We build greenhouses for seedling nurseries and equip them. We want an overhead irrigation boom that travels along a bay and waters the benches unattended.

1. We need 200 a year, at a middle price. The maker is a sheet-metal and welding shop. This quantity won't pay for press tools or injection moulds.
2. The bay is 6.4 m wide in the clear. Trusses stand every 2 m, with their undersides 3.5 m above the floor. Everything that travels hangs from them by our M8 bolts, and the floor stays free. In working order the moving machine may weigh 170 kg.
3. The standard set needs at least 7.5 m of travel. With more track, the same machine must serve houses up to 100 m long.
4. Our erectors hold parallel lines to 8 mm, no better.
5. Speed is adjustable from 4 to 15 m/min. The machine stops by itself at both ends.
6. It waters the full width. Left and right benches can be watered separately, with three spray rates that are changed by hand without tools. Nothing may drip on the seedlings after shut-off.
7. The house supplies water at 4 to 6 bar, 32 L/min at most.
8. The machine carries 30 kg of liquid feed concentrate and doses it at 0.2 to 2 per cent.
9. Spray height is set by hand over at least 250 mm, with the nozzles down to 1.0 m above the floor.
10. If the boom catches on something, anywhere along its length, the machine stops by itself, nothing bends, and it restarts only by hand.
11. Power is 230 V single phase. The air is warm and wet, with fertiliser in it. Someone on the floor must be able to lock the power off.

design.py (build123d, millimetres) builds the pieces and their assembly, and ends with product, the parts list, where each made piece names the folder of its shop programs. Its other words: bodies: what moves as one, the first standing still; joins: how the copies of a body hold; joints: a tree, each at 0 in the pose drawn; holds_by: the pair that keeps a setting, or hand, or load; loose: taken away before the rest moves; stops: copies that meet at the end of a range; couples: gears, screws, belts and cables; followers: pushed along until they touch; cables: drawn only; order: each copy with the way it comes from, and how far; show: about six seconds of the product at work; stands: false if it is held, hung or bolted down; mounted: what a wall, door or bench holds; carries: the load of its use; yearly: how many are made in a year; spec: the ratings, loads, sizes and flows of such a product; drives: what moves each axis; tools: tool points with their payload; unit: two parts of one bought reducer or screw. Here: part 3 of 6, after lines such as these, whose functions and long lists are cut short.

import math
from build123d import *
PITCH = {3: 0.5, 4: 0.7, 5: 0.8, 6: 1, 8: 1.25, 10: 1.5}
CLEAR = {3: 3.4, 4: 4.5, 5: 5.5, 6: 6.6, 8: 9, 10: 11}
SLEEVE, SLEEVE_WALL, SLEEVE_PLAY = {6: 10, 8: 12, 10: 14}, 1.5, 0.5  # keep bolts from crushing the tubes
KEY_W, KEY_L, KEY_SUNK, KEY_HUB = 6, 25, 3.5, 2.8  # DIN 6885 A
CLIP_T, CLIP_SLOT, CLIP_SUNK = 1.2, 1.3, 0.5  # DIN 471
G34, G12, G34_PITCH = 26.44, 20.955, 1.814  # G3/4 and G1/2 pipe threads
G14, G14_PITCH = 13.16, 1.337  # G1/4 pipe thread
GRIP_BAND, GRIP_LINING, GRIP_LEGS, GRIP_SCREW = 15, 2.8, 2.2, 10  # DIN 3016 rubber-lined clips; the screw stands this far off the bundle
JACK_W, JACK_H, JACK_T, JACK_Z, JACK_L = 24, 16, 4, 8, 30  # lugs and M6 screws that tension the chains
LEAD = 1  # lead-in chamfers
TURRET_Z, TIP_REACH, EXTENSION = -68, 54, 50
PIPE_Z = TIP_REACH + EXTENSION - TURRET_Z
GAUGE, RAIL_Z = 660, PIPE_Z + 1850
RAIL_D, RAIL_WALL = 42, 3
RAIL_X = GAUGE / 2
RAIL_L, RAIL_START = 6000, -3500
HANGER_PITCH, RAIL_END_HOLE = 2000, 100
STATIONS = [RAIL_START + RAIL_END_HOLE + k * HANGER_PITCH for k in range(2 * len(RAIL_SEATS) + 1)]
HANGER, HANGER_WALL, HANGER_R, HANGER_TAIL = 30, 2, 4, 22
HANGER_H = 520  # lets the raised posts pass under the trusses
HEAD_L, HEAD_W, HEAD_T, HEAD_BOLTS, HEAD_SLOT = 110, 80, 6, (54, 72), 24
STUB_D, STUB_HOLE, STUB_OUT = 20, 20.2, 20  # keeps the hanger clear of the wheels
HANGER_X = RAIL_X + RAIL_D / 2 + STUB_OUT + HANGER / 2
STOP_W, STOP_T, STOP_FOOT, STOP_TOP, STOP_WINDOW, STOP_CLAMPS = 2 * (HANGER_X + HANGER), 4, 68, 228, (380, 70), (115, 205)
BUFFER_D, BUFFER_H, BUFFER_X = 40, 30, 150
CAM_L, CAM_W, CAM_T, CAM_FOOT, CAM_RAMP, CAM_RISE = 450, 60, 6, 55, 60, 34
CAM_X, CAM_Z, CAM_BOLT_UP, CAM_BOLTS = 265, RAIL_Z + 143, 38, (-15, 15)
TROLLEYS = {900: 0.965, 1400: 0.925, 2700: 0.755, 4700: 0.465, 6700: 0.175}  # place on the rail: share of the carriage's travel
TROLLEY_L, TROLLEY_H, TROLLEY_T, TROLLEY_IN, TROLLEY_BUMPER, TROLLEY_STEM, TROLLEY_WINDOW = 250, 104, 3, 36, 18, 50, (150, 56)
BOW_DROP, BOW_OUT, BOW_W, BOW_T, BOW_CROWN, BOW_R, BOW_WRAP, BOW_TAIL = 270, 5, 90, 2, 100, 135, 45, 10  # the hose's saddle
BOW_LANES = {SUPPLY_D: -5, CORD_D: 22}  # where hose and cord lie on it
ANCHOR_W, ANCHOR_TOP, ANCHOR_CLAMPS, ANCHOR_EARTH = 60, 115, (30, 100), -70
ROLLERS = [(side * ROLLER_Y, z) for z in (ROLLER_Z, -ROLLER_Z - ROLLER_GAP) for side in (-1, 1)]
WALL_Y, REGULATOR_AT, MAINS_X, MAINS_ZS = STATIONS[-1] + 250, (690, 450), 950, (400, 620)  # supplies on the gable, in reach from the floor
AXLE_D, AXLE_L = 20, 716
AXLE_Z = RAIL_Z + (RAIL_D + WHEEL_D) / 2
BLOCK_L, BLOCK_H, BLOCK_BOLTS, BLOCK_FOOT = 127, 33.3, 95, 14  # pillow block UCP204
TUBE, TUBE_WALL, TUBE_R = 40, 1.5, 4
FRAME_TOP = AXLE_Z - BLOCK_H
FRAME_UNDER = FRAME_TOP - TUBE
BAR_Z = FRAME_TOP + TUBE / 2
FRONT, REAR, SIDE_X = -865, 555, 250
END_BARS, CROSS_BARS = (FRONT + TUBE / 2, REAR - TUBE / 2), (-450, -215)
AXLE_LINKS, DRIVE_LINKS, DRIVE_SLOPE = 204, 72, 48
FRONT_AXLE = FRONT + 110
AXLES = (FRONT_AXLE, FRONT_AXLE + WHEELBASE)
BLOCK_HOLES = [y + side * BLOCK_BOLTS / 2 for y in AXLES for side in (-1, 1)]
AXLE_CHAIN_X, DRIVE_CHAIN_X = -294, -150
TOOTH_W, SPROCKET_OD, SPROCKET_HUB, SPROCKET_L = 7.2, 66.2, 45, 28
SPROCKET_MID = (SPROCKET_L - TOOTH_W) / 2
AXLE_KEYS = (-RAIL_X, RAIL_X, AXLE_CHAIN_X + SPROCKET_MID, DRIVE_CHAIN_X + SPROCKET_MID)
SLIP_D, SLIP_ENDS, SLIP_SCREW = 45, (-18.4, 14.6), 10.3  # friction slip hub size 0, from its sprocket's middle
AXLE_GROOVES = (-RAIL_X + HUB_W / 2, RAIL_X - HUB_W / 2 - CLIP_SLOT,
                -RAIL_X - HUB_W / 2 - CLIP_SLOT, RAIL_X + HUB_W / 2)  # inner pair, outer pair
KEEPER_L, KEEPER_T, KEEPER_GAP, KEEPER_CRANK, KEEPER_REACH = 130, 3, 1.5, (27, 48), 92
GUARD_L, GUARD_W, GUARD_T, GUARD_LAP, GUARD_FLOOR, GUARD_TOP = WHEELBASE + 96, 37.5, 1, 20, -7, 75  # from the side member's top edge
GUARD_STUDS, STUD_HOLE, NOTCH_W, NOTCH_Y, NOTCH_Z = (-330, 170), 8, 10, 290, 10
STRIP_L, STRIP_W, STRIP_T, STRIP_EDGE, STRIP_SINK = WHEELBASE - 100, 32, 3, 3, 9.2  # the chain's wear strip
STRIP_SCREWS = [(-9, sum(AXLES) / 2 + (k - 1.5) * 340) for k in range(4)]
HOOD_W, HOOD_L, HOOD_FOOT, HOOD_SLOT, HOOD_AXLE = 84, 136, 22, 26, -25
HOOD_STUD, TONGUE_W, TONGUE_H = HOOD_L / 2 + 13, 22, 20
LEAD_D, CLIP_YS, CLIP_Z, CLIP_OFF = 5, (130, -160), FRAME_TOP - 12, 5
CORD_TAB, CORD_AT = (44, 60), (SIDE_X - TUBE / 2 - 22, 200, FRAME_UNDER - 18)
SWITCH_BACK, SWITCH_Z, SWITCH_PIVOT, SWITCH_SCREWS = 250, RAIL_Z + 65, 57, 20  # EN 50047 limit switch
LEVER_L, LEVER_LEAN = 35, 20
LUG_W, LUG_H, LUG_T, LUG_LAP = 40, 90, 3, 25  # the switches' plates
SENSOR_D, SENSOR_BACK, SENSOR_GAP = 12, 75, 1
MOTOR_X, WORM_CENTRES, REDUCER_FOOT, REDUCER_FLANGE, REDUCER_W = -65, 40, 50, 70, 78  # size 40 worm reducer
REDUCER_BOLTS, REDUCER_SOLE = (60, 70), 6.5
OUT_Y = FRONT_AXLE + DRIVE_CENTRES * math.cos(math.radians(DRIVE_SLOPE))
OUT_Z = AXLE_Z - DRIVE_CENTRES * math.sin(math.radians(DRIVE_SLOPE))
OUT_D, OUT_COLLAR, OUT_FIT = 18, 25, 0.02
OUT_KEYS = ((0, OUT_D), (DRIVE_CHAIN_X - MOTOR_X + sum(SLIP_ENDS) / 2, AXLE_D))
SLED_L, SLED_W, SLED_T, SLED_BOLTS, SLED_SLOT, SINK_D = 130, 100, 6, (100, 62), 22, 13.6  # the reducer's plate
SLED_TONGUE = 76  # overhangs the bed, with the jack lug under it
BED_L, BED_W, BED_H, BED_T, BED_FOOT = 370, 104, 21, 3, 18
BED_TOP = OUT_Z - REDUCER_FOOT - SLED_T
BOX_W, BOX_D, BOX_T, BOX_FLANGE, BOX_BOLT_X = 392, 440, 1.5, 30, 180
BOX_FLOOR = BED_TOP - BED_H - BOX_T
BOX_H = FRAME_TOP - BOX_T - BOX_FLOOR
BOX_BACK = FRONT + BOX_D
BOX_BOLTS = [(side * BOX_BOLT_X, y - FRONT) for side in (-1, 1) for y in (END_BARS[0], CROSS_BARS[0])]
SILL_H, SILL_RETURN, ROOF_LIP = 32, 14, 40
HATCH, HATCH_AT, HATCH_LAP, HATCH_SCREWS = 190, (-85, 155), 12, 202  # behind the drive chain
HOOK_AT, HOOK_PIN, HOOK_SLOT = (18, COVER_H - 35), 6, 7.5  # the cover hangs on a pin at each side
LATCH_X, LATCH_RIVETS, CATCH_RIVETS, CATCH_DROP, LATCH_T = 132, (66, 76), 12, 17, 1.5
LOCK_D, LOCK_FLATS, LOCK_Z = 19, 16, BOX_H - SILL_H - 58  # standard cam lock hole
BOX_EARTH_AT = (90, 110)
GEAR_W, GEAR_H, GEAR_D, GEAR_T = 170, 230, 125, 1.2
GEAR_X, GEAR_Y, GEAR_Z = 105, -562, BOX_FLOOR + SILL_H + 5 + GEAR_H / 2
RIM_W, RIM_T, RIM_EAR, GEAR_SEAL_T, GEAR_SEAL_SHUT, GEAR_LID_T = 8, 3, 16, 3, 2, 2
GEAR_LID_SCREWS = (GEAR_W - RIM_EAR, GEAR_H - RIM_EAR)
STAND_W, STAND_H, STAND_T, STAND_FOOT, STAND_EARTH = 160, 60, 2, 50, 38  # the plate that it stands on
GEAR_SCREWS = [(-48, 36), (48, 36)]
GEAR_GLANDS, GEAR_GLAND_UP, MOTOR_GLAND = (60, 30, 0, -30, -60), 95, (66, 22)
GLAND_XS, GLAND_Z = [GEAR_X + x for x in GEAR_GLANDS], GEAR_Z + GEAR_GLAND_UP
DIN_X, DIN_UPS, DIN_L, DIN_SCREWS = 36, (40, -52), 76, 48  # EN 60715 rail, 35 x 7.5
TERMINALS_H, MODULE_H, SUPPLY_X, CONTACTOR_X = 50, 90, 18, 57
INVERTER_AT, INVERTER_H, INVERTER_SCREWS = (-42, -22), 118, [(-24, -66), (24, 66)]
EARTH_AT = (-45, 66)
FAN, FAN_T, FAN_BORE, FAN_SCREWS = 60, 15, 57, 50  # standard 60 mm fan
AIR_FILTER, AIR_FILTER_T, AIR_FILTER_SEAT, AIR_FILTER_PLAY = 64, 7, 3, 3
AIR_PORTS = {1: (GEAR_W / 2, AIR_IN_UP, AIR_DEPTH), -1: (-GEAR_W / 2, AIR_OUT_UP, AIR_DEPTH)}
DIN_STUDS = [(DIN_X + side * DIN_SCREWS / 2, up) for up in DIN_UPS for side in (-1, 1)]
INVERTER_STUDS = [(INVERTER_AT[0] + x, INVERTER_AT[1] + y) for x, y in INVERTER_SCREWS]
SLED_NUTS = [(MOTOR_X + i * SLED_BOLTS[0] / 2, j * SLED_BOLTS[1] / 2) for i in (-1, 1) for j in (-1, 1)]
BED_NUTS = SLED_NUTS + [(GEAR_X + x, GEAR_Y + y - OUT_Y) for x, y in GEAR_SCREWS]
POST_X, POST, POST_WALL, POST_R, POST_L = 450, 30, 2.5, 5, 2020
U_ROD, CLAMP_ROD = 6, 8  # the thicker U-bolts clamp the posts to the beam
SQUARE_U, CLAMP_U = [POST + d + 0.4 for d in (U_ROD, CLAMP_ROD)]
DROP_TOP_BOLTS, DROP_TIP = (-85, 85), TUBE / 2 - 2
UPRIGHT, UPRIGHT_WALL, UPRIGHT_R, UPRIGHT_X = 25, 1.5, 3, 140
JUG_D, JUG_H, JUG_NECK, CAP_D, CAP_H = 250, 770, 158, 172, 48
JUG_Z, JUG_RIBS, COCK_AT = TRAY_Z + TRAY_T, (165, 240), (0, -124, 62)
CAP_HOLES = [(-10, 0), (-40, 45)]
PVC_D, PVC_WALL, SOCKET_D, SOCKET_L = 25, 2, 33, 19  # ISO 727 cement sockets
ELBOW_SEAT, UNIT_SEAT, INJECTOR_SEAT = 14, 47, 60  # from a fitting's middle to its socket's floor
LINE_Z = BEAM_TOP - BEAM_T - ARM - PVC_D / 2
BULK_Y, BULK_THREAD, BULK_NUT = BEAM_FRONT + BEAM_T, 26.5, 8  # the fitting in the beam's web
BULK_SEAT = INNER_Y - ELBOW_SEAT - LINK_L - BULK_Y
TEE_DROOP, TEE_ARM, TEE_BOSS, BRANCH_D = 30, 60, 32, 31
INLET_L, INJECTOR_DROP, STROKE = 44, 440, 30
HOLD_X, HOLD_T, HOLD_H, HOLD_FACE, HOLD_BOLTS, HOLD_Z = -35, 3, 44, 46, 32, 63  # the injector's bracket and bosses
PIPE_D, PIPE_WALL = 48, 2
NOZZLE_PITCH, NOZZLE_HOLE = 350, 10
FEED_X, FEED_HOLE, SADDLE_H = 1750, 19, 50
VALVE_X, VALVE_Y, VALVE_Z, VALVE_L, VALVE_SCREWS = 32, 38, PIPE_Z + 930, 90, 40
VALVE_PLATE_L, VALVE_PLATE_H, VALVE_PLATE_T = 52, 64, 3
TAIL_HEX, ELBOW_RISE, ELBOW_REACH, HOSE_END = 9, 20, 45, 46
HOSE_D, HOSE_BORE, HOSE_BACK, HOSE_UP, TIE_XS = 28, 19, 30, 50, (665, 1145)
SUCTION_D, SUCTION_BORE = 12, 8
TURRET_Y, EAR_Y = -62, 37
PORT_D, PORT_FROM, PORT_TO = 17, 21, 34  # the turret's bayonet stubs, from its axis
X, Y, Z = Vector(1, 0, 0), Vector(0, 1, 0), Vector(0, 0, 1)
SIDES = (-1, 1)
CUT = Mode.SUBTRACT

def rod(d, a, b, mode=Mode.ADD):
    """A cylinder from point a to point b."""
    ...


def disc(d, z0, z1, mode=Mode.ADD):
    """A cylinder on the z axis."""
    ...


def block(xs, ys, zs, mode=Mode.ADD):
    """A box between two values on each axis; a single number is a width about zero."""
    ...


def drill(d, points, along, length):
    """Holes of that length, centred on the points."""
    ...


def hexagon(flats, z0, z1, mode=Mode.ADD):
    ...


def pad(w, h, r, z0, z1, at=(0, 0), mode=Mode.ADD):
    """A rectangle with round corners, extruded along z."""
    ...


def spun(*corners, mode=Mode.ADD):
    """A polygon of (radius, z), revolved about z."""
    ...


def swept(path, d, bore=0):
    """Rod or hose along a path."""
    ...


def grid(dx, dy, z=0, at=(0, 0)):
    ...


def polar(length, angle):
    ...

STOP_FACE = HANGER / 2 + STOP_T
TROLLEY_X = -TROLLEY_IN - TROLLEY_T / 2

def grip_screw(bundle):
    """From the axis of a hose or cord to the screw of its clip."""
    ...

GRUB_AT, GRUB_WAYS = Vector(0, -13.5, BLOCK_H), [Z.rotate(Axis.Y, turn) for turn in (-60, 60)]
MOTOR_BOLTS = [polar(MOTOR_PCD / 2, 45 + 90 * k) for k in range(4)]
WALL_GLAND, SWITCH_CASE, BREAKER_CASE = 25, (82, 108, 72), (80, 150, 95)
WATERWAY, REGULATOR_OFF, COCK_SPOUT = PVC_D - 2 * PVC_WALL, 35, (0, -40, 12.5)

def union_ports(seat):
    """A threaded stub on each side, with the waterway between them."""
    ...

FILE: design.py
def make_elbow():
    with BuildPart() as elbow:
        with BuildSketch(Plane.YZ.offset(ELBOW_SEAT)):
            Circle(13.5)
            Circle(WATERWAY / 2, mode=CUT)
        revolve(axis=Axis((ELBOW_SEAT, 0, ELBOW_SEAT), Y), revolution_arc=90)
        for way in (X, Z):
            rod(SOCKET_D, way * (ELBOW_SEAT + 3), way * (ELBOW_SEAT + SOCKET_L))
            rod(27.6, way * ELBOW_SEAT, way * (ELBOW_SEAT + 3))
            rod(PVC_D + 0.1, way * ELBOW_SEAT, way * (ELBOW_SEAT + SOCKET_L), CUT)
    return elbow.part


def make_inlet_adaptor():
    """A spigot for the elbow and a G3/4 socket for the hose's tail."""
    with BuildPart() as adaptor:
        disc(PVC_D, 0, SOCKET_L + 3)
        hexagon(36, SOCKET_L + 3, INLET_L)
        Hole(9)
        disc(G34, INLET_L - 17, INLET_L, CUT)
    return adaptor.part


def make_bulkhead():
    """Its hexagon bears behind the beam's web, on z = 0; its thread goes through to the locknut and the tee."""
    with BuildPart() as fitting:
        disc(G34, 0, BULK_THREAD)
        hexagon(36, -8, 0)
        disc(SOCKET_D, -BULK_SEAT - SOCKET_L, 0)
        Hole(9)
        disc(PVC_D + 0.1, -BULK_SEAT - SOCKET_L, -BULK_SEAT, CUT)
    return fitting.part


def make_pressure_regulator():
    """Water runs up z, between two G3/4 ports; the foot is on the wall, toward +y."""
    with BuildPart() as regulator:
        hexagon(34, -VALVE_L / 2, VALVE_L / 2)
        rod(46, -45 * Y, 0 * Y)
        rod(28, -85 * Y, -45 * Y)  # spring bonnet
        block(24, (0, REGULATOR_OFF), 24)
        block(64, (REGULATOR_OFF - 4, REGULATOR_OFF), 30)
        disc(16, -VALVE_L / 2, VALVE_L / 2, CUT)
        drill(G34, [(0, 0, side * VALVE_L / 2) for side in SIDES], Z, 34)
    return regulator.part


def make_wing_plug():
    with BuildPart() as plug:
        disc(G12, -12, 0)
        disc(32, 0, 4)
        pad(56, 7, 3, 4, 26)
    return plug.part


def make_drain_cock():
    """Screws into the jug's boss on z = 0; its spout points along -y."""
    with BuildPart() as cock:
        disc(G14, -10, 0)
        hexagon(17, 0, 5)
        disc(13, 5, 19)
        rod(11, (0, 10, COCK_SPOUT[2]), COCK_SPOUT)
        block(24, (10, 14), (10, 16))  # lever
        disc(5, -10, 6, CUT)
    return cock.part


def make_check_valve():
    with BuildPart() as valve:
        rod(50, -28 * X, 28 * X)
        union_ports(UNIT_SEAT)
    return valve.part


def make_ball_valve():
    with BuildPart() as valve:
        rod(50, -28 * X, 28 * X)
        disc(24, -70, 0)
        union_ports(UNIT_SEAT)
        disc(12.1, -70, 0, CUT)
        Sphere(18.05, rotation=(0, -90, 0), mode=CUT)
    return valve.part


def make_valve_handle():
    with BuildPart() as handle:
        Sphere(18, rotation=(0, -90, 0))
        disc(12, -80, 0)
        drill(WATERWAY - 1, [(0, 0, 0)], X, 40)
        pad(52, 16, 6, -108, -72, (4, 0))
    return handle.part


def make_filter_head():
    """Water goes down outside the screen and comes up inside it."""
    with BuildPart() as head:
        disc(60, -45, 24)
        fillet(head.edges().sort_by(Axis.Z)[-1], 8)
        union_ports(UNIT_SEAT)
        block((-16, -12), 30, 30)
        disc(24, -45, 0, CUT)
        block((-25, -17), 16, (-45, 0), CUT)
        disc(52, -45, -30, CUT)
        disc(31, -45, -24, CUT)
    return head.part


def make_filter_bowl():
    with BuildPart() as bowl:
        spun((26, -30), (26, -45), (25, -45), (25, -165), (29, -175), (29, -250), (20, -275), (10, -280), (10, -296), (0, -296),
             (0, -255), (23, -255), (23, -30))
    return bowl.part


def make_filter_screen():
    with BuildPart() as screen:
        disc(31, -255, -24)
        Hole(13)
        for z in (-80, -145, -210):
            block(40, 8, (z - 25, z + 25), CUT)
    return screen.part


def make_injector():
    with BuildPart() as body:
        spun((0, 104), (12, 104), (12, 92), (30, 88), (42, 74), (42, 28), (39, 24), (39, -112), (30, -135), (16, -145), (16, -216),
             (13, -216), (13, -360), (15, -360), (12, -402), (6, -406), (4.2, -420), (4.2, -432), (4.7, -432), (3.9, -INJECTOR_DROP), (0, -INJECTOR_DROP))
        union_ports(INJECTOR_SEAT)
        for side in SIDES:  # bosses with M6 inserts for its bracket
            rod(14, (side * HOLD_BOLTS / 2, 0, HOLD_Z), (side * HOLD_BOLTS / 2, -HOLD_FACE, HOLD_Z))
            drill(6, [(side * HOLD_BOLTS / 2, -HOLD_FACE, HOLD_Z)], Y, 22)
        disc(72, 30, 42 + STROKE, CUT)  # motor cylinder
        disc(60, -100, 30, CUT)  # mixing chamber
        disc(14, -330, -100, CUT)  # dosing cylinder
        disc(5, -INJECTOR_DROP, -330, CUT)
    return body.part


def make_injector_piston():
    low = 30
    with BuildPart() as piston:
        disc(71.8, low, low + 12)
        disc(8, -250, low)
        disc(13.8, -280, -250)
    return piston.part


def make_ratio_sleeve():
    with BuildPart() as sleeve:
        disc(40, -360, -216)
        chamfer(sleeve.edges().filter_by(GeomType.CIRCLE), 3)
        for z in (-232, -346):  # locking pins
            rod(12, (0, 0, z), (27, 0, z))
        disc(26, -360, -216, CUT)
    return sleeve.part


def tee_way(side):
    x, z = polar(1, -TEE_DROOP)
    return Vector(side * x, 0, z)


def make_hose_tee():
    """A G3/4 socket toward +y and two barbs for the branch hoses."""
    with BuildPart() as tee:
        rod(36, -18 * Y, TEE_BOSS * Y)
        for side in SIDES:
            rod(HOSE_BORE + 1, (0, 0, 0), tee_way(side) * TEE_ARM)
        rod(18, -12 * Y, TEE_BOSS * Y, CUT)
        rod(G34, (TEE_BOSS - 17) * Y, TEE_BOSS * Y, CUT)
        for side in SIDES:
            rod(15, (0, 0, 0), tee_way(side) * TEE_ARM, CUT)
    return tee.part


def make_solenoid_valve():
    """Water runs down z; the flat foot faces -y."""
    foot = POST / 2 + VALVE_PLATE_T - VALVE_Y
    with BuildPart() as valve:
        hexagon(34, -VALVE_L / 2, VALVE_L / 2)
        block(26, (foot, 0), 56)
        rod(44, 4 * Y, 28 * Y)
        rod(14, 28 * Y, 62 * Y)  # core tube
        Hole(8)
        drill(G34, [(0, 0, side * VALVE_L / 2) for side in SIDES], Z, 34)
        drill(5, [(0, foot, side * VALVE_SCREWS / 2) for side in SIDES], Y, 20)
    return valve.part


def make_valve_coil():
    with BuildPart() as coil:
        rod(32, 28 * Y, 66 * Y)
        block(26, (33, 61), (-42, 0))  # EN 175301 plug
        rod(14, 28 * Y, 62 * Y, CUT)
    return coil.part


def make_hose_tail(hose_bore):
    with BuildPart() as tail:
        disc(G34, -15, 0)
        hexagon(32, 0, TAIL_HEX)
        disc(hose_bore + 1, TAIL_HEX, 43)
        chamfer(tail.edges().sort_by(Axis.Z)[-1], LEAD)
        Hole(min(hose_bore - 3, 19) / 2)
    return tail.part


def make_hose_elbow():
    with BuildPart() as elbow:
        disc(G34, -15, 0)
        pad(28, 28, 4, 0, ELBOW_RISE + 14)
        rod(33, (14, 0, ELBOW_RISE), (ELBOW_REACH, 0, ELBOW_RISE))  # ferrule
        disc(16, -15, ELBOW_RISE + 9, CUT)
        rod(15, (0, 0, ELBOW_RISE), (ELBOW_REACH, 0, ELBOW_RISE), CUT)
    return elbow.part

def make_hose_clip(hose):
    with BuildPart() as clip:
        Cylinder(hose / 2 + 0.4, 7)
        block(8, (0, hose / 2 + 4), 7)  # ear
        block(6.6, (0, hose / 2 + 3.3), 7, CUT)
        Hole(hose / 2 - 0.3)
    return clip.part


def half_collar(width, way):
    """Half a clamp round the spray pipe, above or below its axis."""
    rod(PIPE_D + 12, -width / 2 * X, width / 2 * X)
    block(width, 2 * PIPE_D, (way, -way * PIPE_D), CUT)


def pipe_seat():
    drill(PIPE_D, [(0, 0, 0)], X, 100)


def make_feed_saddle():
    with BuildPart() as saddle:
        half_collar(50, 1)
        block(24, 2 * EAR_Y + 22, (1, 9))
        disc(38, 10, SADDLE_H)
        pipe_seat()
        disc(30, 0, 27, CUT)
        disc(FEED_HOLE, 0, SADDLE_H, CUT)
        disc(G34, SADDLE_H - 17, SADDLE_H, CUT)
        drill(CLEAR[6], [(0, side * (EAR_Y + 2), 0) for side in SIDES], Z, 20)
    return saddle.part


def make_saddle_back():
    with BuildPart() as back:
        half_collar(50, -1)
        block(24, 2 * EAR_Y + 22, (-15, -1))
        pipe_seat()
        drill(6, [(0, side * (EAR_Y + 2), 0) for side in SIDES], Z, 30)
    return back.part


def make_pipe_seal(bore, outside, squeeze):
    """A rubber ring that is squeezed on the pipe round a hole."""
    with BuildPart() as seal:
        disc(outside, 15, 27)
        Hole(bore / 2, 60)
        drill(PIPE_D - 2 * squeeze, [(0, 0, 0)], X, 100)
    return seal.part


def make_holder_body():
    """Spigot, drip-stop chamber and the turret's stub, whose one port points down."""
    hub = TURRET_Z * Z
    with BuildPart() as body:
        half_collar(20, -1)
        block(20, (20, EAR_Y + 8), (-13, -1))
        block(8, (-EAR_Y - 4, -20), (-10, -1))
        block(8, (-EAR_Y - 4, -EAR_Y + 5), (-1, 5))
        disc(20, TURRET_Z, -26)
        rod(26, hub - 13 * X, hub + 24 * X)
        rod(18, hub, hub + (TURRET_Y + 14) * Y)
        rod(28, hub + (TURRET_Y + 22) * Y, hub + (TURRET_Y + 14) * Y)
        rod(16, hub, hub + (TURRET_Y - 14) * Y)
        rod(24, hub + (TURRET_Y - 14) * Y, hub + (TURRET_Y - 18) * Y)
        pipe_seat()
        disc(15, -27, -15, CUT)
        disc(NOZZLE_HOLE - 0.4, -28, -19)
        rod(19, hub - 8 * X, hub + 24 * X, CUT)
        rod(11, hub - 8 * X, hub + 22 * X)  # the diaphragm's seat
        rod(9, hub, hub - 11 * Y)
        disc(6, TURRET_Z + 8, -19, CUT)
        rod(7, hub - 4 * X, hub + 22 * X, CUT)
        rod(6, hub, hub + (TURRET_Y - 4) * Y, CUT)
        rod(5, hub + TURRET_Y * Y, hub + TURRET_Y * Y - 9 * Z, CUT)
        drill(3, [(0, -EAR_Y, 0)], X, 20)
        drill(5, [(0, EAR_Y, 0)], Z, 30)
    return body.part


def make_holder_strap():
    with BuildPart() as strap:
        half_collar(20, 1)
        block(20, (20, EAR_Y + 8), (1, 8))
        block(20, (-EAR_Y - 4, -20), (1, 10))
        block(20, (-EAR_Y - 4, -EAR_Y + 5), (-5, 1))
        with BuildSketch(Plane.YZ):  # mounting lug
            Polygon((-16, 20), (14, 20), (9, 52), (-11, 52), align=None)
        extrude(amount=9, both=True)
        block(8.4, (-EAR_Y - 4, -EAR_Y + 5.5), (-5, 5.5), CUT)
        pipe_seat()
        drill(3, [(0, -EAR_Y, 0)], X, 20)
        drill(CLEAR[5], [(0, EAR_Y, 0)], Z, 30)
    return strap.part


def make_drip_cap():
    """Screws over the chamber and clamps the diaphragm, which lies on z = 0."""
    with BuildPart() as cap:
        with BuildSketch(Plane.XY.offset(-8)):
            RegularPolygon(17, 12)
        extrude(amount=16)
        disc(22, 8, 13)
        disc(26, -8, 1, CUT)
        disc(12.1, 1, 11, CUT)
    return cap.part


TIP_ANGLES = {"Green tip": 0, "Yellow tip": 120, "Red tip": -120}


def make_turret():
    """Turns about z; the working port points along -y."""
    ways = [(-Y).rotate(Axis.Z, angle) for angle in TIP_ANGLES.values()]
    with BuildPart() as turret:
        Cylinder(19, 28)
        for way in ways:
            rod(PORT_D, way * 10, way * PORT_TO)
        for way in ways:
            rod(5, (0, 0, 0), way * PORT_TO, CUT)
        Hole(8.02)
    return turret.part


def make_spray_tip(plane, wings):
    """A bayonet cap with its flat-fan tip, and finger wings on that plane; z is measured from the turret's axis, and the fan spreads along x."""
    with BuildPart() as tip:
        spun((0, PORT_FROM), (12.5, PORT_FROM), (12.5, 40), (10, 46), (6.5, 46), (5.5, TIP_REACH), (0, TIP_REACH))
        with BuildSketch(plane), Locations((0, PORT_TO - 1)):
            SlotOverall(*wings)
        extrude(amount=2.5, both=True)
        disc(PORT_D, PORT_FROM, PORT_TO, CUT)
        disc(3, PORT_TO, TIP_REACH, CUT)
        block(14, 1.6, (TIP_REACH - 2, TIP_REACH), CUT)
    return tip.part


def make_tip_extension():
    r, end = PORT_D / 2, PORT_TO + EXTENSION
    with BuildPart() as extension:
        spun((0, PORT_FROM), (15, PORT_FROM), (15, 40), (r, 58), (r, end), (0, end))
        disc(PORT_D, PORT_FROM, PORT_TO, CUT)
        disc(5, PORT_TO, end, CUT)
    return extension.part


def make_jug():
    r, neck, wall = JUG_D / 2, JUG_NECK / 2, 2.5
    with BuildPart() as jug:
        for inset, mode in ((0, Mode.ADD), (wall, CUT)):
            with BuildSketch(Plane.XZ):
                with BuildLine():
                    Polyline((neck - 2 * inset, JUG_H - 55), (neck - 2 * inset, JUG_H), (0, JUG_H), (0, inset), (68, inset))
                    TangentArc((r - inset, 135), (68, inset), tangent=(0, -1))
                    Line((r - inset, 135), (r - inset, 600))
                    TangentArc((r - inset, 600), (neck - 2 * inset, JUG_H - 55), tangent=(0, 1))
                make_face()
            revolve(axis=Axis.Z, mode=mode)
            if not inset:
                rod(24, Vector(COCK_AT) + 34 * Y, COCK_AT)  # boss for the drain cock
                with Locations(*[(0, 0, z) for z in JUG_RIBS]):
                    Torus(r - 1.5, 3)
                for side in SIDES:  # folding handles on the shoulder
                    with BuildSketch(Plane((0, side * 85, 652), x_dir=X, z_dir=side * Y)):
                        SlotOverall(80, 46)
                        SlotOverall(64, 30, mode=CUT)
                    extrude(amount=39)
        drill(G14, [COCK_AT], Y, 24)
        drill(8, [COCK_AT], Y, 60)
    return jug.part


def make_jug_cap():
    with BuildPart() as cap:
        disc(CAP_D - 3, 4 - CAP_H, 4)
        fillet(cap.edges().sort_by(Axis.Z)[-1], 3)
        with Locations((0, 0, 2 - CAP_H / 2)), PolarLocations(CAP_D / 2 - 2, 24):
            Box(4, 6, CAP_H - 4)
        disc(JUG_NECK, 4 - CAP_H, 0, CUT)
        with Locations(*CAP_HOLES):
            Hole(SUCTION_D / 2)
    return cap.part


def make_suction_tube():
    """From the injector's nipple to the strainer, 100 mm over the jug's floor; the origin is on that floor."""
    top, (x, y) = LINE_Z - INJECTOR_DROP - JUG_Z, CAP_HOLES[0]
    with BuildPart() as tube:
        with BuildLine(mode=Mode.PRIVATE) as path:
            Line((0, 0, top + 18), (0, 0, top - 5))
            Spline((0, 0, top - 5), (x, y, JUG_H + 15), tangents=(-Z, -Z))
            Line((x, y, JUG_H + 15), (x, y, 100 + STRAINER_L))
        swept(path.wire(), SUCTION_D, SUCTION_BORE)
    return tube.part


STRAINER_L = 110
STOW_AT = Vector(-UPRIGHT_X, (UPRIGHT + SUCTION_D) / 2, 850)
STOW_WAY = Z.rotate(Axis.Y, 28)


def make_filling_tube():
    """Vents and fills the jug; its free end is tied up on the left upright."""
    x, y = CAP_HOLES[1]
    with BuildPart() as tube:
        with BuildLine(mode=Mode.PRIVATE) as path:
            Line((x, y, JUG_H - 60), (x, y, JUG_H + 10))
            Bezier((x, y, JUG_H + 10), (x, y, JUG_H + 75), (-95, 95, JUG_H + 75), (-105, 95, 700))
            Bezier((-105, 95, 700), (-123, 95, 439), (-195, 25, 460), (-195, 22, 640))
            Bezier((-195, 22, 640), (-195, 21, 700), STOW_AT - STOW_WAY * 95, STOW_AT - STOW_WAY * 35)
            Line(STOW_AT - STOW_WAY * 35, STOW_AT + STOW_WAY * 85)
        swept(path.wire(), SUCTION_D, SUCTION_BORE)
    return tube.part


def make_strainer():
    with BuildPart() as strainer:
        spun((0, -15), (3.9, -15), (4.7, -8), (4.2, -8), (4.2, 0), (8, 0), (12, 25), (12, STRAINER_L - 6), (7, STRAINER_L), (0, STRAINER_L))
        disc(5, -15, STRAINER_L - 10, CUT)
        drill(3, [(0, 0, z) for z in (55, 70, 85)], X, 30)
    return strainer.part


def make_feed_hose(side):
    """Down behind the post, along the pipe and over into the saddle; the origin is the middle of the pipe."""
    x, top = side * POST_X + VALVE_X, VALVE_Z - VALVE_L / 2 - TAIL_HEX - PIPE_Z
    first, last = (side * (TIE_XS[0] - 5), HOSE_BACK, HOSE_UP), (side * (TIE_XS[1] + 5), HOSE_BACK, HOSE_UP)
    with BuildPart() as hose:
        with BuildLine(mode=Mode.PRIVATE) as path:
            Line((x, VALVE_Y, top), (x, VALVE_Y, 500))
            Bezier((x, VALVE_Y, 500), (x, VALVE_Y, 220), (x + side * 50, HOSE_BACK, HOSE_UP), first)
            Line(first, last)
            Spline(last, (side * 1270, 28, 110), (side * 1380, 20, 235), (side * 1590, 5, 340), (side * FEED_X, 0, 130), tangents=(side * X, -Z))
            Line((side * FEED_X, 0, 130), (side * FEED_X, 0, SADDLE_H + TAIL_HEX))
        swept(path.wire(), HOSE_D, HOSE_BORE)
    return hose.part


def make_tie(*rounds):
    """A cable tie drawn round circles (x, y, radius), given anticlockwise."""
    with BuildPart() as tie:
        with BuildSketch():
            for grow, mode in ((1.3, Mode.ADD), (0, CUT)):
                spans = []
                for (x0, y0, r0), (x1, y1, r1) in zip(rounds, rounds[1:] + rounds[:1]):
                    way = Vector(x1 - x0, y1 - y0)
                    out = way.normalized().rotate(Axis.Z, -math.degrees(math.acos((r0 - r1) / way.length)))
                    spans.append((Vector(x0, y0) + out * (r0 + grow), Vector(x1, y1) + out * (r1 + grow)))
                with BuildLine():
                    for (a, b), (c, _) in zip(spans, spans[1:] + spans[:1]):
                        Line(a, b)
                        TangentArc(b, c, tangent=b - a)
                make_face(mode=mode)
        extrude(amount=2.4, both=True)
    return tie.part


# ======== The parts list: what each piece is, and where its copies stand
PIECES, PLACES = {}, {}
STAINLESS, STEEL, POST_STEEL, ALUMINIUM = "stainless steel 304", "mild steel S235", "structural steel S355", "aluminium 6061-T6"
HARD_CLINCH = "stainless steel 420"  # clinch nuts, studs and pins for stainless sheet are of the hardened 400-series type


def at(point, z=Z, x=None):
    return Location(Plane(Vector(point), x_dir=x or (X if abs(Vector(z).X) < 1e-6 else None), z_dir=z))


def made(name, places, material=STAINLESS, finish="stainless steel", **more):
    PIECES[name] = {"folder": name.lower().replace(" ", "_"), "material": material, "finish": finish, **more}
    PLACES[name] = places


def bought(name, places, title, material=None, finish=None, grams=None, **more):
    PIECES[name] = {key: value for key, value in dict(bought=title, material=material, finish=finish, grams=grams, **more).items() if value}
    PLACES[name] = places


def thread(d, a, b, male=False, pitch=None):
    return {"male": male, "d": d, "pitch": pitch or PITCH[d], "from": list(Vector(a)), "to": list(Vector(b))}


def on(name, *places):
    """These places, on every copy of a piece."""
    return [base * place for base in PLACES[name] for place in places]


def screws(name, places, standard):
    """Those in the track's and the drive's tapped holes are set with thread locker."""
    bought(name, places, standard, STAINLESS, "stainless steel")


BOLTS, NUTS = {}, {}


def bolts(name, d, length, places):
    BOLTS[name] = (d, length)
    bought(name, places, f"serrated hex flange bolt M{d} x {length}, A2-70, DIN 6921", STAINLESS, "stainless steel",
           round(d * d * (length + 2.8 * d) * 0.0062, 1), threads=[thread(d, -1 * Z, -length * Z, True)])


def nuts(name, d, places):
    NUTS[name] = d
    bought(name, places, f"serrated flange nut M{d}, A2, DIN 6923", STAINLESS, "stainless steel", round(d**3 * 0.015, 1), threads=[thread(d, 0 * Z, d * Z)])


def bolted(name, d, length, grip, places):
    bolts(f"{name} bolt", d, length, places)
    nuts(f"{name} nut", d, [place * at(-grip * Z, -Z) for place in places])


SLEEVES, U_BOLTS = {}, {}


def sleeves(name, d, size, wall, tubes, heights, way=X):
    """Each goes in through one wall of a tube and stands on the other."""
    SLEEVES[name] = (SLEEVE[d], size - wall)
    made(name, PLACES.get(name, []) + [tube * at(z * Z + way * size / 2, way) for tube in tubes for z in heights])


def u_bolted(name, span, seat, places, square=False, d=U_ROD):
    reach = seat + d + 4
    U_BOLTS[f"{name} U-bolt"] = (d, span, reach, d if square else None)
    bought(f"{name} U-bolt", places, f"{'square' if square else 'round'} U-bolt M{d} for {int(span - d)} mm tube, A2", STAINLESS, "stainless steel",
           round((1.7 * span + 2 * reach) * 0.22 * (d / U_ROD) ** 2),
           threads=[thread(d, (0, side * span / 2, reach - 20), (0, side * span / 2, reach), True) for side in SIDES])
    nuts(f"{name} nut", d, [place * Pos(0, side * span / 2, seat) for place in places for side in SIDES])


def studs(name, places):
    bought(name, places, "weld stud M6 x 10, A2, ISO 13918", STAINLESS, "stainless steel", 2.4, threads=[thread(6, 1 * Z, 10 * Z, True)])
    nuts(f"{name} nut", 6, [place * Pos(0, 0, GUARD_T) for place in places])


def glands(name, wall, places):
    bought(name, places, "GLAND M16", finish="black plastic")
    bought(f"{name} nut", [place * at(-wall * Z, -Z) for place in places], "gland locknut M16 x 1.5", "PA6", "black plastic", 2,
           threads=[thread(16, 0 * Z, 5 * Z, pitch=1.5)])


def clinch_studs(name, length, seat, places):
    """Pressed in flush at z = 0; a serrated nut bears at the height of the seat."""
    bought(f"{name} stud", places, f"STUD M4x{length}", HARD_CLINCH, "stainless steel")
    nuts(f"{name} nut", 4, [place * Pos(0, 0, seat) for place in places])


def grips(name, bundle, plate, length, places):
    bought(name, places, f"P-clip {bundle} mm, band {GRIP_BAND} wide, rubber-lined, M6, DIN 3016, A2", STAINLESS, "black rubber", round(0.55 * bundle + 4))
    bolted(name, 6, length, GRIP_LEGS + plate, [place * Pos(grip_screw(bundle), 0, GRIP_LEGS) for place in places])


def hose_ends(name, bore, outside, colour, places):
    """The stiff end of a hose that flexes, on its barb and under its clip."""
    bought(f"{name} hose end", places, f"braided water hose {bore} x {outside}, 10 bar", "rubber EPDM", colour, 25, flexible=True)
    bought(f"{name} clip", [place * Pos(0, 0, 18) for place in places], f"ear hose clip {outside}, A2", STAINLESS, "stainless steel", 4, flexible=True)


BLACK_HOSE, BROWN_HOSE = "black rubber", "#5a302a plastic"
G34_STUB = [thread(G34, 0 * Z, -15 * Z, True, G34_PITCH)]
G34_PORTS = [thread(G34, side * VALVE_L / 2 * Z, side * (VALVE_L / 2 - 17) * Z, pitch=G34_PITCH) for side in SIDES]
ABOUT = {1: Rot(0, 0, 0), -1: Rot(0, 0, 180)}

# ---- Track
JOINT_YS = (RAIL_START + RAIL_L, RAIL_START + 2 * RAIL_L)
made("Rail", [at((side * RAIL_X, y - RAIL_L, RAIL_Z), Y) for y in JOINT_YS for side in SIDES], STEEL, "zinc steel")
made("Rail end", [at((side * RAIL_X, JOINT_YS[-1], RAIL_Z), Y) for side in SIDES], STEEL, "zinc steel")
bought("Rail plug", [at((side * RAIL_X, y, RAIL_Z), end * Y) for end, y in zip(SIDES, (RAIL_START, STATIONS[-1] + RAIL_END_HOLE)) for side in SIDES],
       "round tube plug 42", "HDPE", "black plastic", 8)
made("Rail splice", [at((side * RAIL_X, y, RAIL_Z), Y) for y in JOINT_YS for side in SIDES], STEEL, "zinc steel")
made("Rail hanger", [Pos(side * HANGER_X, y, RAIL_Z) * ABOUT[side] for y in STATIONS for side in SIDES], STEEL, "zinc steel")
made("Hanger head", on("Rail hanger", Pos(0, 0, HANGER_H - HEAD_T)), STEEL, "zinc steel")
made("Hanger stub", on("Rail hanger", at((-HANGER / 2 - STUB_OUT) * X, X)), STEEL, "zinc steel")
bolts("Hanger screw", 8, 16, on("Hanger stub", at(-RAIL_D * Z, -Z)))
made("Hose anchor", [at((HANGER_X + HANGER / 2, STATIONS[-1], RAIL_Z), X, Y)], STEEL, "zinc steel")
u_bolted("Anchor", SQUARE_U, HANGER / 2 + TROLLEY_T, [at((HANGER_X, STATIONS[-1], RAIL_Z + z), X, Z) for z in ANCHOR_CLAMPS], True)
screws("Splice screw", [at((side * (RAIL_X - RAIL_D / 2), y - RAIL_END_HOLE, RAIL_Z), -side * X) for y in JOINT_YS for side in SIDES], "ISO7380 M10x55")
nuts("Splice nut", 10, on("Splice screw", at(-RAIL_D * Z, -Z)))
made("Stop plate", [Pos(0, STATIONS[0], RAIL_Z), Pos(0, STATIONS[-2], RAIL_Z) * ABOUT[-1]], STEEL, "zinc steel")
made("Stop bar", on("Stop plate", at((STOP_FOOT + HANGER / 2) * Z, X, Z)), STEEL, "zinc steel")
u_bolted("Stop", SQUARE_U, STOP_FACE, on("Stop plate", *[at((side * HANGER_X, 0, z), Y, Z) for side in SIDES for z in STOP_CLAMPS]), True)
made("Cam plate", on("Stop plate", Pos(-CAM_X, STOP_FACE, CAM_Z - RAIL_Z)), STEEL, "zinc steel")
bolted("Cam", 8, 20, STOP_T + CAM_T, on("Cam plate", *[at((x, -STOP_T, CAM_BOLT_UP), -Y) for x in CAM_BOLTS]))
BUFFER = "rubber stop buffer 40 x 30 with stud M8"
bought("Buffer", on("Stop plate", *[at((side * BUFFER_X, STOP_FACE, BAR_Z - RAIL_Z), Y) for side in SIDES]), BUFFER, "rubber", "black rubber", 40)
bought("Buffer stud", PLACES["Buffer"], BUFFER, "steel", "zinc steel", 28, threads=[thread(8, 0 * Z, -23 * Z, True)])
nuts("Buffer nut", 8, on("Buffer", at(-STOP_T * Z, -Z)))
TRAVEL = [STATIONS[0] + STOP_FACE + BUFFER_H - FRONT, STATIONS[-2] - STOP_FACE - BUFFER_H - REAR]

# ---- Festoon
made("Trolley plate", [Pos(RAIL_X, y, RAIL_Z) for y in TROLLEYS], STEEL, "zinc steel")
made("Trolley roller", on("Trolley plate", *[at((0, y, z), -X) for y, z in ROLLERS]), "acetal (POM)", "black plastic")
bought("Roller screw", on("Trolley roller", at(TROLLEY_IN * Z, -Z)), "shoulder screw 10 x 50, M8, ISO 7379, A2", STAINLESS, "stainless steel", 45,
       threads=[thread(8, -2.8 * Z, -13 * Z, True)])
nuts("Roller nut", 8, on("Roller screw", at(-TROLLEY_T * Z, -Z)))
ANCHOR_BOW = Pos(HANGER_X + (HANGER + TROLLEY_T) / 2 - TROLLEY_X + BOW_OUT, STATIONS[-1], RAIL_Z - BOW_DROP)
made("Hose saddle", on("Trolley plate", Pos(BOW_OUT, 0, -BOW_DROP)) + [ANCHOR_BOW], STEEL, "zinc steel")
for title, side, (d, lane) in zip(("Hose grip", "Cord grip"), SIDES, BOW_LANES.items()):
    grips(title, d, BOW_T, 12, on("Hose saddle", at(lane * Y, Z, side * Y)))

# ---- The house's end of hose and cord, on the gable wall
bought("Pressure regulator", [Pos(REGULATOR_AT[0], WALL_Y - REGULATOR_OFF, REGULATOR_AT[1])],
       "water pressure regulator G3/4, 16 bar in, set to 3.5 bar, with wall foot", "brass", "brass", 620, threads=G34_PORTS)
MAIN_SWITCH = "enclosed main switch, 2 poles, 230 V 20 A, IP65, lockable red and yellow emergency-off handle"
bought("Main switch", [at((MAINS_X, WALL_Y, MAINS_ZS[0]), -Y)], MAIN_SWITCH, "PC V0", "#e3c01c plastic", 240)
bought("Switch handle", on("Main switch", Pos(0, 0, SWITCH_CASE[2])), MAIN_SWITCH, "PC V0", "red plastic", 30)
bought("Breaker", [at((MAINS_X, WALL_Y, MAINS_ZS[1]), -Y)], "circuit breaker RCBO 230 V C6 30 mA in a wall case, IP65", "PC V0", "light grey plastic", 450)

# ---- Carriage frame, TIG welded
made("Side member", [at((side * SIDE_X, 0, FRAME_TOP - TUBE / 2), Y, Z) for side in SIDES])
made("End bar", [at((0, y, BAR_Z), X, Z) for y in END_BARS])
made("Cross bar", [at((0, y, BAR_Z), X, Z) for y in CROSS_BARS])
made("Chain guard", [Pos(-SIDE_X - TUBE / 2, 0, FRAME_TOP)])
made("Chain cover", PLACES["Chain guard"])
studs("Frame stud", [Pos(-SIDE_X, y, FRAME_TOP) for y in GUARD_STUDS])
made("Wear strip", PLACES["Chain guard"], "acetal (POM)", "black plastic")
screws("Strip screw", on("Wear strip", *[Pos(*p, GUARD_FLOOR + STRIP_T - 0.12) for p in STRIP_SCREWS]), "ISO10642 M4x10")
nuts("Strip nut", 4, on("Wear strip", *[at((*p, GUARD_FLOOR - GUARD_T), -Z) for p in STRIP_SCREWS]))
bought("Lead grommet", on("Chain cover", at((-1.5 * GUARD_T, NOTCH_Y, NOTCH_Z), X)), "rubber grommet 10 x 6, 1 mm panel",
       "rubber EPDM", "black rubber", 1, flexible=True)
made("Cord tab", [at(CORD_AT, Y, -X)])
glands("Frame gland", TROLLEY_T, PLACES["Cord tab"])
bought("Lead clip", [at((side * (SIDE_X - TUBE / 2), y, CLIP_Z), -side * X, Y) for side in SIDES for y in CLIP_YS],
       "self-adhesive cable clip for 5 mm", "PA6", "black plastic", 1)
made("Sensor bracket", [Pos(-SIDE_X, AXLES[1] - SENSOR_BACK, FRAME_TOP)])
made("Jack lug", [Pos(SIDE_X, AXLES[1] - SENSOR_BACK, FRAME_TOP), at((MOTOR_X, OUT_Y + SLED_TONGUE - JACK_T, BED_TOP), -Z, -X)])
made("Switch plate", [at((side * (SIDE_X - TUBE / 2), y - side * SWITCH_BACK, SWITCH_Z), side * X, side * Y) for side, y in zip(SIDES, (FRONT, REAR))])
sleeves("Bearing sleeve", 10, TUBE, TUBE_WALL, PLACES["Side member"], BLOCK_HOLES, -X)
sleeves("Frame sleeve", 8, TUBE, TUBE_WALL, PLACES["Side member"], DROP_TOP_BOLTS)
sleeves("Bar sleeve", 6, TUBE, TUBE_WALL, [PLACES["End bar"][0], PLACES["Cross bar"][0]], (-BOX_BOLT_X, BOX_BOLT_X))
bought("Frame plug", on("Side member", at(FRONT * Z, -Z), Pos(0, 0, REAR)), "tube plug 40 x 40", "HDPE", "black plastic", 9)

# ---- Axles: the front one has its keys up, the rear one down
BEARING = "sealed housed ball bearing P204, shaft 20"
bought("Pillow block", [Pos(side * SIDE_X, y, FRAME_TOP) * Rot(0, 0, -side * 90) for y in AXLES for side in SIDES], BEARING, "cast iron", "#1f3328 paint", 588)
bought("Bearing inner ring", PLACES["Pillow block"], BEARING, "bearing steel 100Cr6", "bright steel", 72,
       threads=[thread(6, GRUB_AT + way * 14, GRUB_AT + way * AXLE_D / 2) for way in GRUB_WAYS])
screws("Grub screw", on("Bearing inner ring", *[at(GRUB_AT + way * (AXLE_D / 2 + 6), way) for way in GRUB_WAYS]), "ISO4026 M6x6")
made("Keeper", [Pos(side * SIDE_X, y, FRAME_UNDER) * ABOUT[side] for y in AXLES for side in SIDES])
bolted("Bearing", 10, 70, BLOCK_FOOT + TUBE + KEEPER_T, on("Pillow block", *[Pos(side * BLOCK_BOLTS / 2, 0, BLOCK_FOOT) for side in SIDES]))
screws("Jack screw", [at((side * SIDE_X, AXLES[1] - BLOCK_L / 2 - JACK_L, FRAME_TOP + JACK_Z), -Y) for side in SIDES], f"ISO4017 M6x{JACK_L}")
screws("Sled screw", [at((MOTOR_X, OUT_Y + BED_W / 2 + JACK_L, BED_TOP - JACK_Z), Y)], f"ISO7380 M6x{JACK_L}")
bought("Jack nut", [at((side * SIDE_X, AXLES[1] - SENSOR_BACK - JACK_T, FRAME_TOP + JACK_Z), -Y) for side in SIDES], "ISO4032 M6", STAINLESS, "stainless steel")
made("Axle", [at((0, y, AXLE_Z), X, way) for y, way in zip(AXLES, (Z, -Z))])
made("Output shaft", [at((MOTOR_X, OUT_Y, OUT_Z), X, -Z)])
made("Wheel hub", on("Axle", *[Pos(0, 0, side * RAIL_X) for side in SIDES]), ALUMINIUM, "aluminium")
made("Wheel tread", PLACES["Wheel hub"][0::2], "rubber NBR", "black rubber")
made("Plain tread", PLACES["Wheel hub"][1::2], "rubber PU", "black rubber")
bought("Sprocket", on("Axle", Pos(0, 0, AXLE_CHAIN_X)) + [PLACES["Axle"][0] * Pos(0, 0, DRIVE_CHAIN_X)],
       "sprocket 08B-1, 15 teeth, bore 20, keyway 6", "steel C45", "zinc steel", 341, threads=[thread(6, (SPROCKET_HUB / 2, 0, 14), (AXLE_D / 2, 0, 14))])
screws("Set screw", on("Sprocket", at((SPROCKET_HUB / 2, 0, SPROCKET_L / 2), X)), "ISO4026 M6x10")
SLIP = "friction slip hub size 0, bore 20, set to 12 N m, with plate wheel 08B-1, 15 teeth"
bought("Slip hub", on("Output shaft", Pos(0, 0, DRIVE_CHAIN_X - MOTOR_X)), SLIP, "steel C45", "blackened steel", 390,
       threads=[thread(5, (0, SLIP_D / 2, SLIP_SCREW), (0, AXLE_D / 2, SLIP_SCREW))])
screws("Hub screw", on("Slip hub", at((0, (AXLE_D - OUT_FIT) / 2 + 12, SLIP_SCREW), Y)), "ISO4026 M5x12")


def key_place(z, d=AXLE_D):
    return at((d / 2 - KEY_SUNK, 0, z), X, Z)


bought("Key", on("Axle", *map(key_place, AXLE_KEYS))[:-1] + on("Output shaft", *[key_place(*key) for key in OUT_KEYS]),
       "parallel key DIN6885 A 6 x 6 x 25, A4", "stainless steel 316", "bright steel", 6.7)
bought("Circlip", on("Axle", *[Pos(0, 0, z + (CLIP_SLOT - CLIP_T) / 2) for z in AXLE_GROOVES]),
       "shaft circlip DIN 471 20 x 1.2, groove 19 x 1.3", "stainless spring steel 301", "stainless steel", 1.3, flexible=True)
bought("Output circlip", on("Output shaft", Pos(0, 0, REDUCER_W / 2)),
       "shaft circlip DIN 471 18 x 1.2, groove 17 x 1.3", "stainless spring steel 301", "stainless steel", 1.1, flexible=True)
DRIVE_WAY = Y.rotate(Axis.X, -DRIVE_SLOPE)
for title, x, way, links in (("Axle chain", AXLE_CHAIN_X, Y, AXLE_LINKS), ("Drive chain", DRIVE_CHAIN_X, DRIVE_WAY, DRIVE_LINKS)):
    bought(title, [at((x, FRONT_AXLE, AXLE_Z), X, way)], f"roller chain 08B-1, simplex, {links} pitches", "steel", "grey steel", round(8.9 * links))

# ---- Switches and sensor
SWITCH = "roller lever limit switch EN 50047, 1 NO + 1 NC, 24 V 3 A, IP66, spring return"
bought("Limit switch", PLACES["Switch plate"], SWITCH, "PBT-GF30", "dark grey plastic", 75)
bought("Switch lever", on("Limit switch", Pos(0, SWITCH_PIVOT) * Rot(0, 0, LEVER_LEAN)), SWITCH, "steel", "zinc steel", 20)
screws("Switch screw", on("Limit switch", *[at((side * SWITCH_SCREWS / 2, 0, -LUG_T), -Z) for side in SIDES]), "ISO7045 M4x35")
nuts("Switch nut", 4, on("Limit switch", *[Pos(side * SWITCH_SCREWS / 2, 0, 28) for side in SIDES]))
SENSOR = "Hall-effect gear tooth sensor M12, NPN, 24 V, IP67, air gap to 2 mm"
bought("Pulse sensor", [at((AXLE_CHAIN_X, AXLES[1] - SENSOR_BACK, AXLE_Z), Y)], SENSOR, "brass", "nickel", 25, threads=[thread(12, -20 * Z, 35 * Z, True, 1)])
bought("Sensor nut", on("Pulse sensor", Pos(0, 0, 0), at(-JACK_T * Z, -Z)), "thin nut M12 x 1", "brass", "nickel", 4, threads=[thread(12, 0 * Z, 4 * Z, pitch=1)])

# ---- Geared motor
REDUCER, MOTOR = "worm gearbox size 40, 25:1, input 71 B14, hollow output 18", "IEC induction motor 71 B14, 0.25 kW, 1370 rpm, 230/400 V"
bought("Reducer", [Pos(MOTOR_X, OUT_Y, OUT_Z)], REDUCER, "aluminium", "#3a5f9a paint", 1150)
bought("Reducer worm", PLACES["Reducer"], REDUCER, "case-hardening steel 16MnCr5", "bright steel", 260)
bought("Reducer wheel", PLACES["Output shaft"], REDUCER, "phosphor bronze", "bronze", 520)
bought("Output bearing", on("Reducer", *[at(side * 15 * X, side * X) for side in SIDES]), REDUCER, "bearing steel 100Cr6", "bright steel", 115)
bought("Output seal", on("Reducer", *[at(side * 29 * X, side * X) for side in SIDES]), REDUCER, "rubber NBR", "black rubber", 7)
bought("Input bearing", on("Reducer", at((0, -58, WORM_CENTRES), Y)), REDUCER, "bearing steel 100Cr6", "bright steel", 78)
bought("Worm bearing", on("Reducer", at((0, 34, WORM_CENTRES), Y)), REDUCER, "bearing steel 100Cr6", "bright steel", 64)
bought("Motor", on("Reducer", at((0, -REDUCER_FLANGE, WORM_CENTRES), Y, -X)), MOTOR, "aluminium", "grey paint", 5280,
       threads=[thread(6, (*p, 0), (*p, -11)) for p in MOTOR_BOLTS])
bought("Motor cowl", PLACES["Motor"], MOTOR, "mild steel", "black paint", 180)
bought("Motor rotor", PLACES["Motor"], MOTOR, "steel C45", "steel", 540)
screws("Motor screw", on("Motor", *[Pos(*p, 8) for p in MOTOR_BOLTS]), "ISO4017 M6x16")
made("Reducer plate", [Pos(MOTOR_X, OUT_Y, BED_TOP)])
screws("Reducer screw", on("Reducer plate", *[at(p, -Z) for p in grid(*REDUCER_BOLTS, 0.08)]), "ISO10642 M6x20")
nuts("Reducer nut", 6, on("Reducer plate", *map(Pos, grid(*REDUCER_BOLTS, SLED_T + REDUCER_SOLE))))
bolts("Tension bolt", 6, 16, on("Reducer plate", *map(Pos, grid(*SLED_BOLTS, SLED_T))))

# ---- Drive box
made("Box shell", [Pos(0, FRONT, BOX_FLOOR)])
made("Box back", [at((0, BOX_BACK + BOX_T, BOX_FLOOR), -Y)])
made("Box roof", [Pos(0, FRONT, FRAME_TOP - BOX_T)])
made("Box cover", [Pos(0, FRONT, BOX_FLOOR + SILL_H)])
bought("Cover pin", on("Box cover", *[at((side * (BOX_W / 2 - BOX_T), *HOOK_AT), side * X) for side in SIDES]),
       "self-clinching flush-head pin 6 x 10, hardened stainless", HARD_CLINCH, "stainless steel", 2.2)
made("Box hatch", on("Box back", Pos(*HATCH_AT, -BOX_T)))
bought("Hatch clinch nut", on("Box hatch", *map(Pos, grid(HATCH_SCREWS, HATCH_SCREWS, 2 * BOX_T))), "CLINCH M4", HARD_CLINCH, "stainless steel")
screws("Hatch screw", on("Box hatch", *[at(p, -Z) for p in grid(HATCH_SCREWS, HATCH_SCREWS)]), "ISO7045 M4x8")
made("Motor bed", [Pos(0, OUT_Y, BOX_FLOOR + BOX_T)])
bought("Bed clinch nut", on("Motor bed", *[at((*p, BED_H - BED_T), -Z) for p in BED_NUTS]), "CLINCH M6", HARD_CLINCH, "stainless steel")
bought("Access plug", [Pos(x, OUT_Y + y, FRAME_TOP - BOX_T / 2) for x, y in SLED_NUTS], "blanking grommet 16, 1.5 mm panel",
       "rubber EPDM", "black rubber", 2, flexible=True)

made("Chain hood", [Pos(DRIVE_CHAIN_X + SPROCKET_MID, FRONT_AXLE - HOOD_AXLE, FRAME_TOP)])
made("Hood tongue", on("Chain hood", *[at((side * (HOOD_W - GUARD_T) / 2, HOOD_AXLE, 0), X, Y) for side in SIDES]))
studs("Roof stud", on("Chain hood", *[Pos(0, side * HOOD_STUD) for side in SIDES]))
bought("Box clinch nut", on("Box shell", *[at((*p, BOX_H - BOX_T), -Z) for p in BOX_BOLTS]), "CLINCH M6", HARD_CLINCH, "stainless steel")
bolts("Box bolt", 6, 50, on("Box roof", *[Pos(*p, BOX_T + TUBE) for p in BOX_BOLTS]))
bought("Toggle latch", on("Box cover", *[at(side * LATCH_X * X, -Y) for side in SIDES]), "toggle latch 93 x 23, stainless", STAINLESS, "chrome", 45)
bought("Catch plate", PLACES["Toggle latch"], "catch plate for toggle latch, stainless", STAINLESS, "chrome", 6)
bought("Latch rivet", on("Toggle latch", *[Pos(0, y, LATCH_T) for y in LATCH_RIVETS]), "RIVET 3x3")
bought("Catch rivet", on("Catch plate", *[Pos(side * CATCH_RIVETS / 2, -CATCH_DROP, LATCH_T) for side in SIDES]), "RIVET 3x3")
LOCK = "quarter-turn lock with oval rose"
bought("Cam lock", on("Box cover", at(LOCK_Z * Z, -Y)), LOCK, "brass", "#7a5530 paint", 55, threads=[thread(6, -16 * Z, -22 * Z, True), thread(LOCK_D, 0 * Z, -16 * Z, True, 1)])
bought("Lock nut", on("Cam lock", at(-BOX_T * Z, -Z)), LOCK, "brass", "nickel", 4, threads=[thread(LOCK_D, 0 * Z, 3 * Z, pitch=1)])
bought("Lock cam", PLACES["Cam lock"], LOCK, "steel", "zinc steel", 14, threads=[thread(6, -16 * Z, -22 * Z)])
glands("Box gland", BOX_T, [at((x, BOX_BACK + BOX_T, GLAND_Z), Y) for x in GLAND_XS])

# ---- Switchgear
SEALANT, FOAM_TAPE = "seam sealant, grey", "self-adhesive closed-cell EPDM foam tape"


def case_corners(w, h, t):
    return [Pos(p) * Rot(0, 0, turn) for p, turn in zip(grid(w - 4 * t, h - 4 * t), (180, 90, 270, 0))]


made("Gear plate", [Pos(GEAR_X, GEAR_Y, BED_TOP)])
bolts("Gear plate bolt", 6, 10, on("Gear plate", *[Pos(*p, STAND_T) for p in GEAR_SCREWS]))
made("Gear case", [at((GEAR_X, GEAR_Y, GEAR_Z), -Y)])
made("Gear rim", on("Gear case", Pos(0, 0, GEAR_D)))
made("Gear lid", on("Gear rim", Pos(0, 0, RIM_T + GEAR_SEAL_SHUT)))
bought("Gear gasket", on("Gear lid", Pos(0, 0, -GEAR_SEAL_T)), f"{FOAM_TAPE} {RIM_EAR} x {GEAR_SEAL_T}", "foam", "black rubber", 3)
bought("Gear bead", on("Gear case", *case_corners(GEAR_W, GEAR_H, GEAR_T)), SEALANT, "silicone", "#b9bdc0 plastic", 0.7)
screws("Gear screw", on("Gear lid", *map(Pos, grid(*GEAR_LID_SCREWS, GEAR_LID_T))), "ISO7045 M4x8")
glands("Gear gland", GEAR_T, on("Gear case", *[at((x, GEAR_GLAND_UP, 0), -Z) for x in GEAR_GLANDS], at((-GEAR_W / 2, *MOTOR_GLAND), -X)))
bought("DIN rail", on("Gear case", *[Pos(DIN_X, up, GEAR_T) for up in DIN_UPS]), "DIN rail 35 x 7.5", "steel", "zinc steel", 25)
clinch_studs("DIN", 8, GEAR_T + 1, on("Gear case", *map(Pos, DIN_STUDS)))
bought("Inverter", on("Gear case", Pos(*INVERTER_AT, GEAR_T)), "frequency inverter 0.4 kW, 230 V single phase in, 2.5 A out", "ABS V0", "dark grey plastic", 800)
clinch_studs("Inverter", 12, GEAR_T + 4, on("Gear case", *map(Pos, INVERTER_STUDS)))
for title, x, up, text, colour, grams in (
        ("Terminal row", DIN_X, DIN_UPS[0], "DIN rail double terminal blocks 2.5 mm2, 12 ways with earth blocks", "grey", 140),
        ("Power supply", SUPPLY_X, DIN_UPS[1], "DIN rail power supply 230 V to 24 V 60 W", "#4a6a92", 330),
        ("Contactor", CONTACTOR_X, DIN_UPS[1], "DIN rail contactor 2 NO 230 V 20 A, coil 24 V DC", "light grey", 200)):
    bought(title, on("Gear case", Pos(x, up, GEAR_T)), text, "PA6 V0", f"{colour} plastic", grams)
bought("Air filter", on("Gear case", *[at(p, side * X, Z) for side, p in AIR_PORTS.items()]),
       "louvred filter guard with mat, for a 60 mm fan", "ABS V0", "black plastic", 12)
FAN_SIDE, OUTLET_SIDE = PLACES["Air filter"]
bought("Case fan", [FAN_SIDE * at(-GEAR_T * Z, -Z)], "fan 60 x 60 x 15, 24 V 2 W, 35 m3/h, 45 Pa, IP55", "PBT-GF30 V0", "black plastic", 45)
for title, port, length, behind in (("Fan", FAN_SIDE, 25, GEAR_T + FAN_T), ("Outlet", OUTLET_SIDE, 10, GEAR_T)):
    screws(f"{title} screw", [port * Pos(p) for p in grid(FAN_SCREWS, FAN_SCREWS, AIR_FILTER_SEAT)], f"ISO7045 M4x{length}")
    nuts(f"{title} nut", 4, on(f"{title} screw", at((-AIR_FILTER_SEAT - behind) * Z, -Z)))
# Earth points, each with its sheet's thickness: in the gear case, behind it, on the box's back and on the track
EARTHS = [(PLACES["Gear case"][0] * Pos(EARTH_AT) * Rot(0, 0, -90), GEAR_T), (PLACES["Gear plate"][0] * at(STAND_EARTH * Z, Y, -X), STAND_T),
          (PLACES["Box back"][0] * Pos(BOX_EARTH_AT), BOX_T), (PLACES["Hose anchor"][0] * Pos(0, ANCHOR_EARTH) * ABOUT[-1], TROLLEY_T)]
bought("Earth stud", [place for place, _ in EARTHS], "STUD M4x12", HARD_CLINCH, "stainless steel")
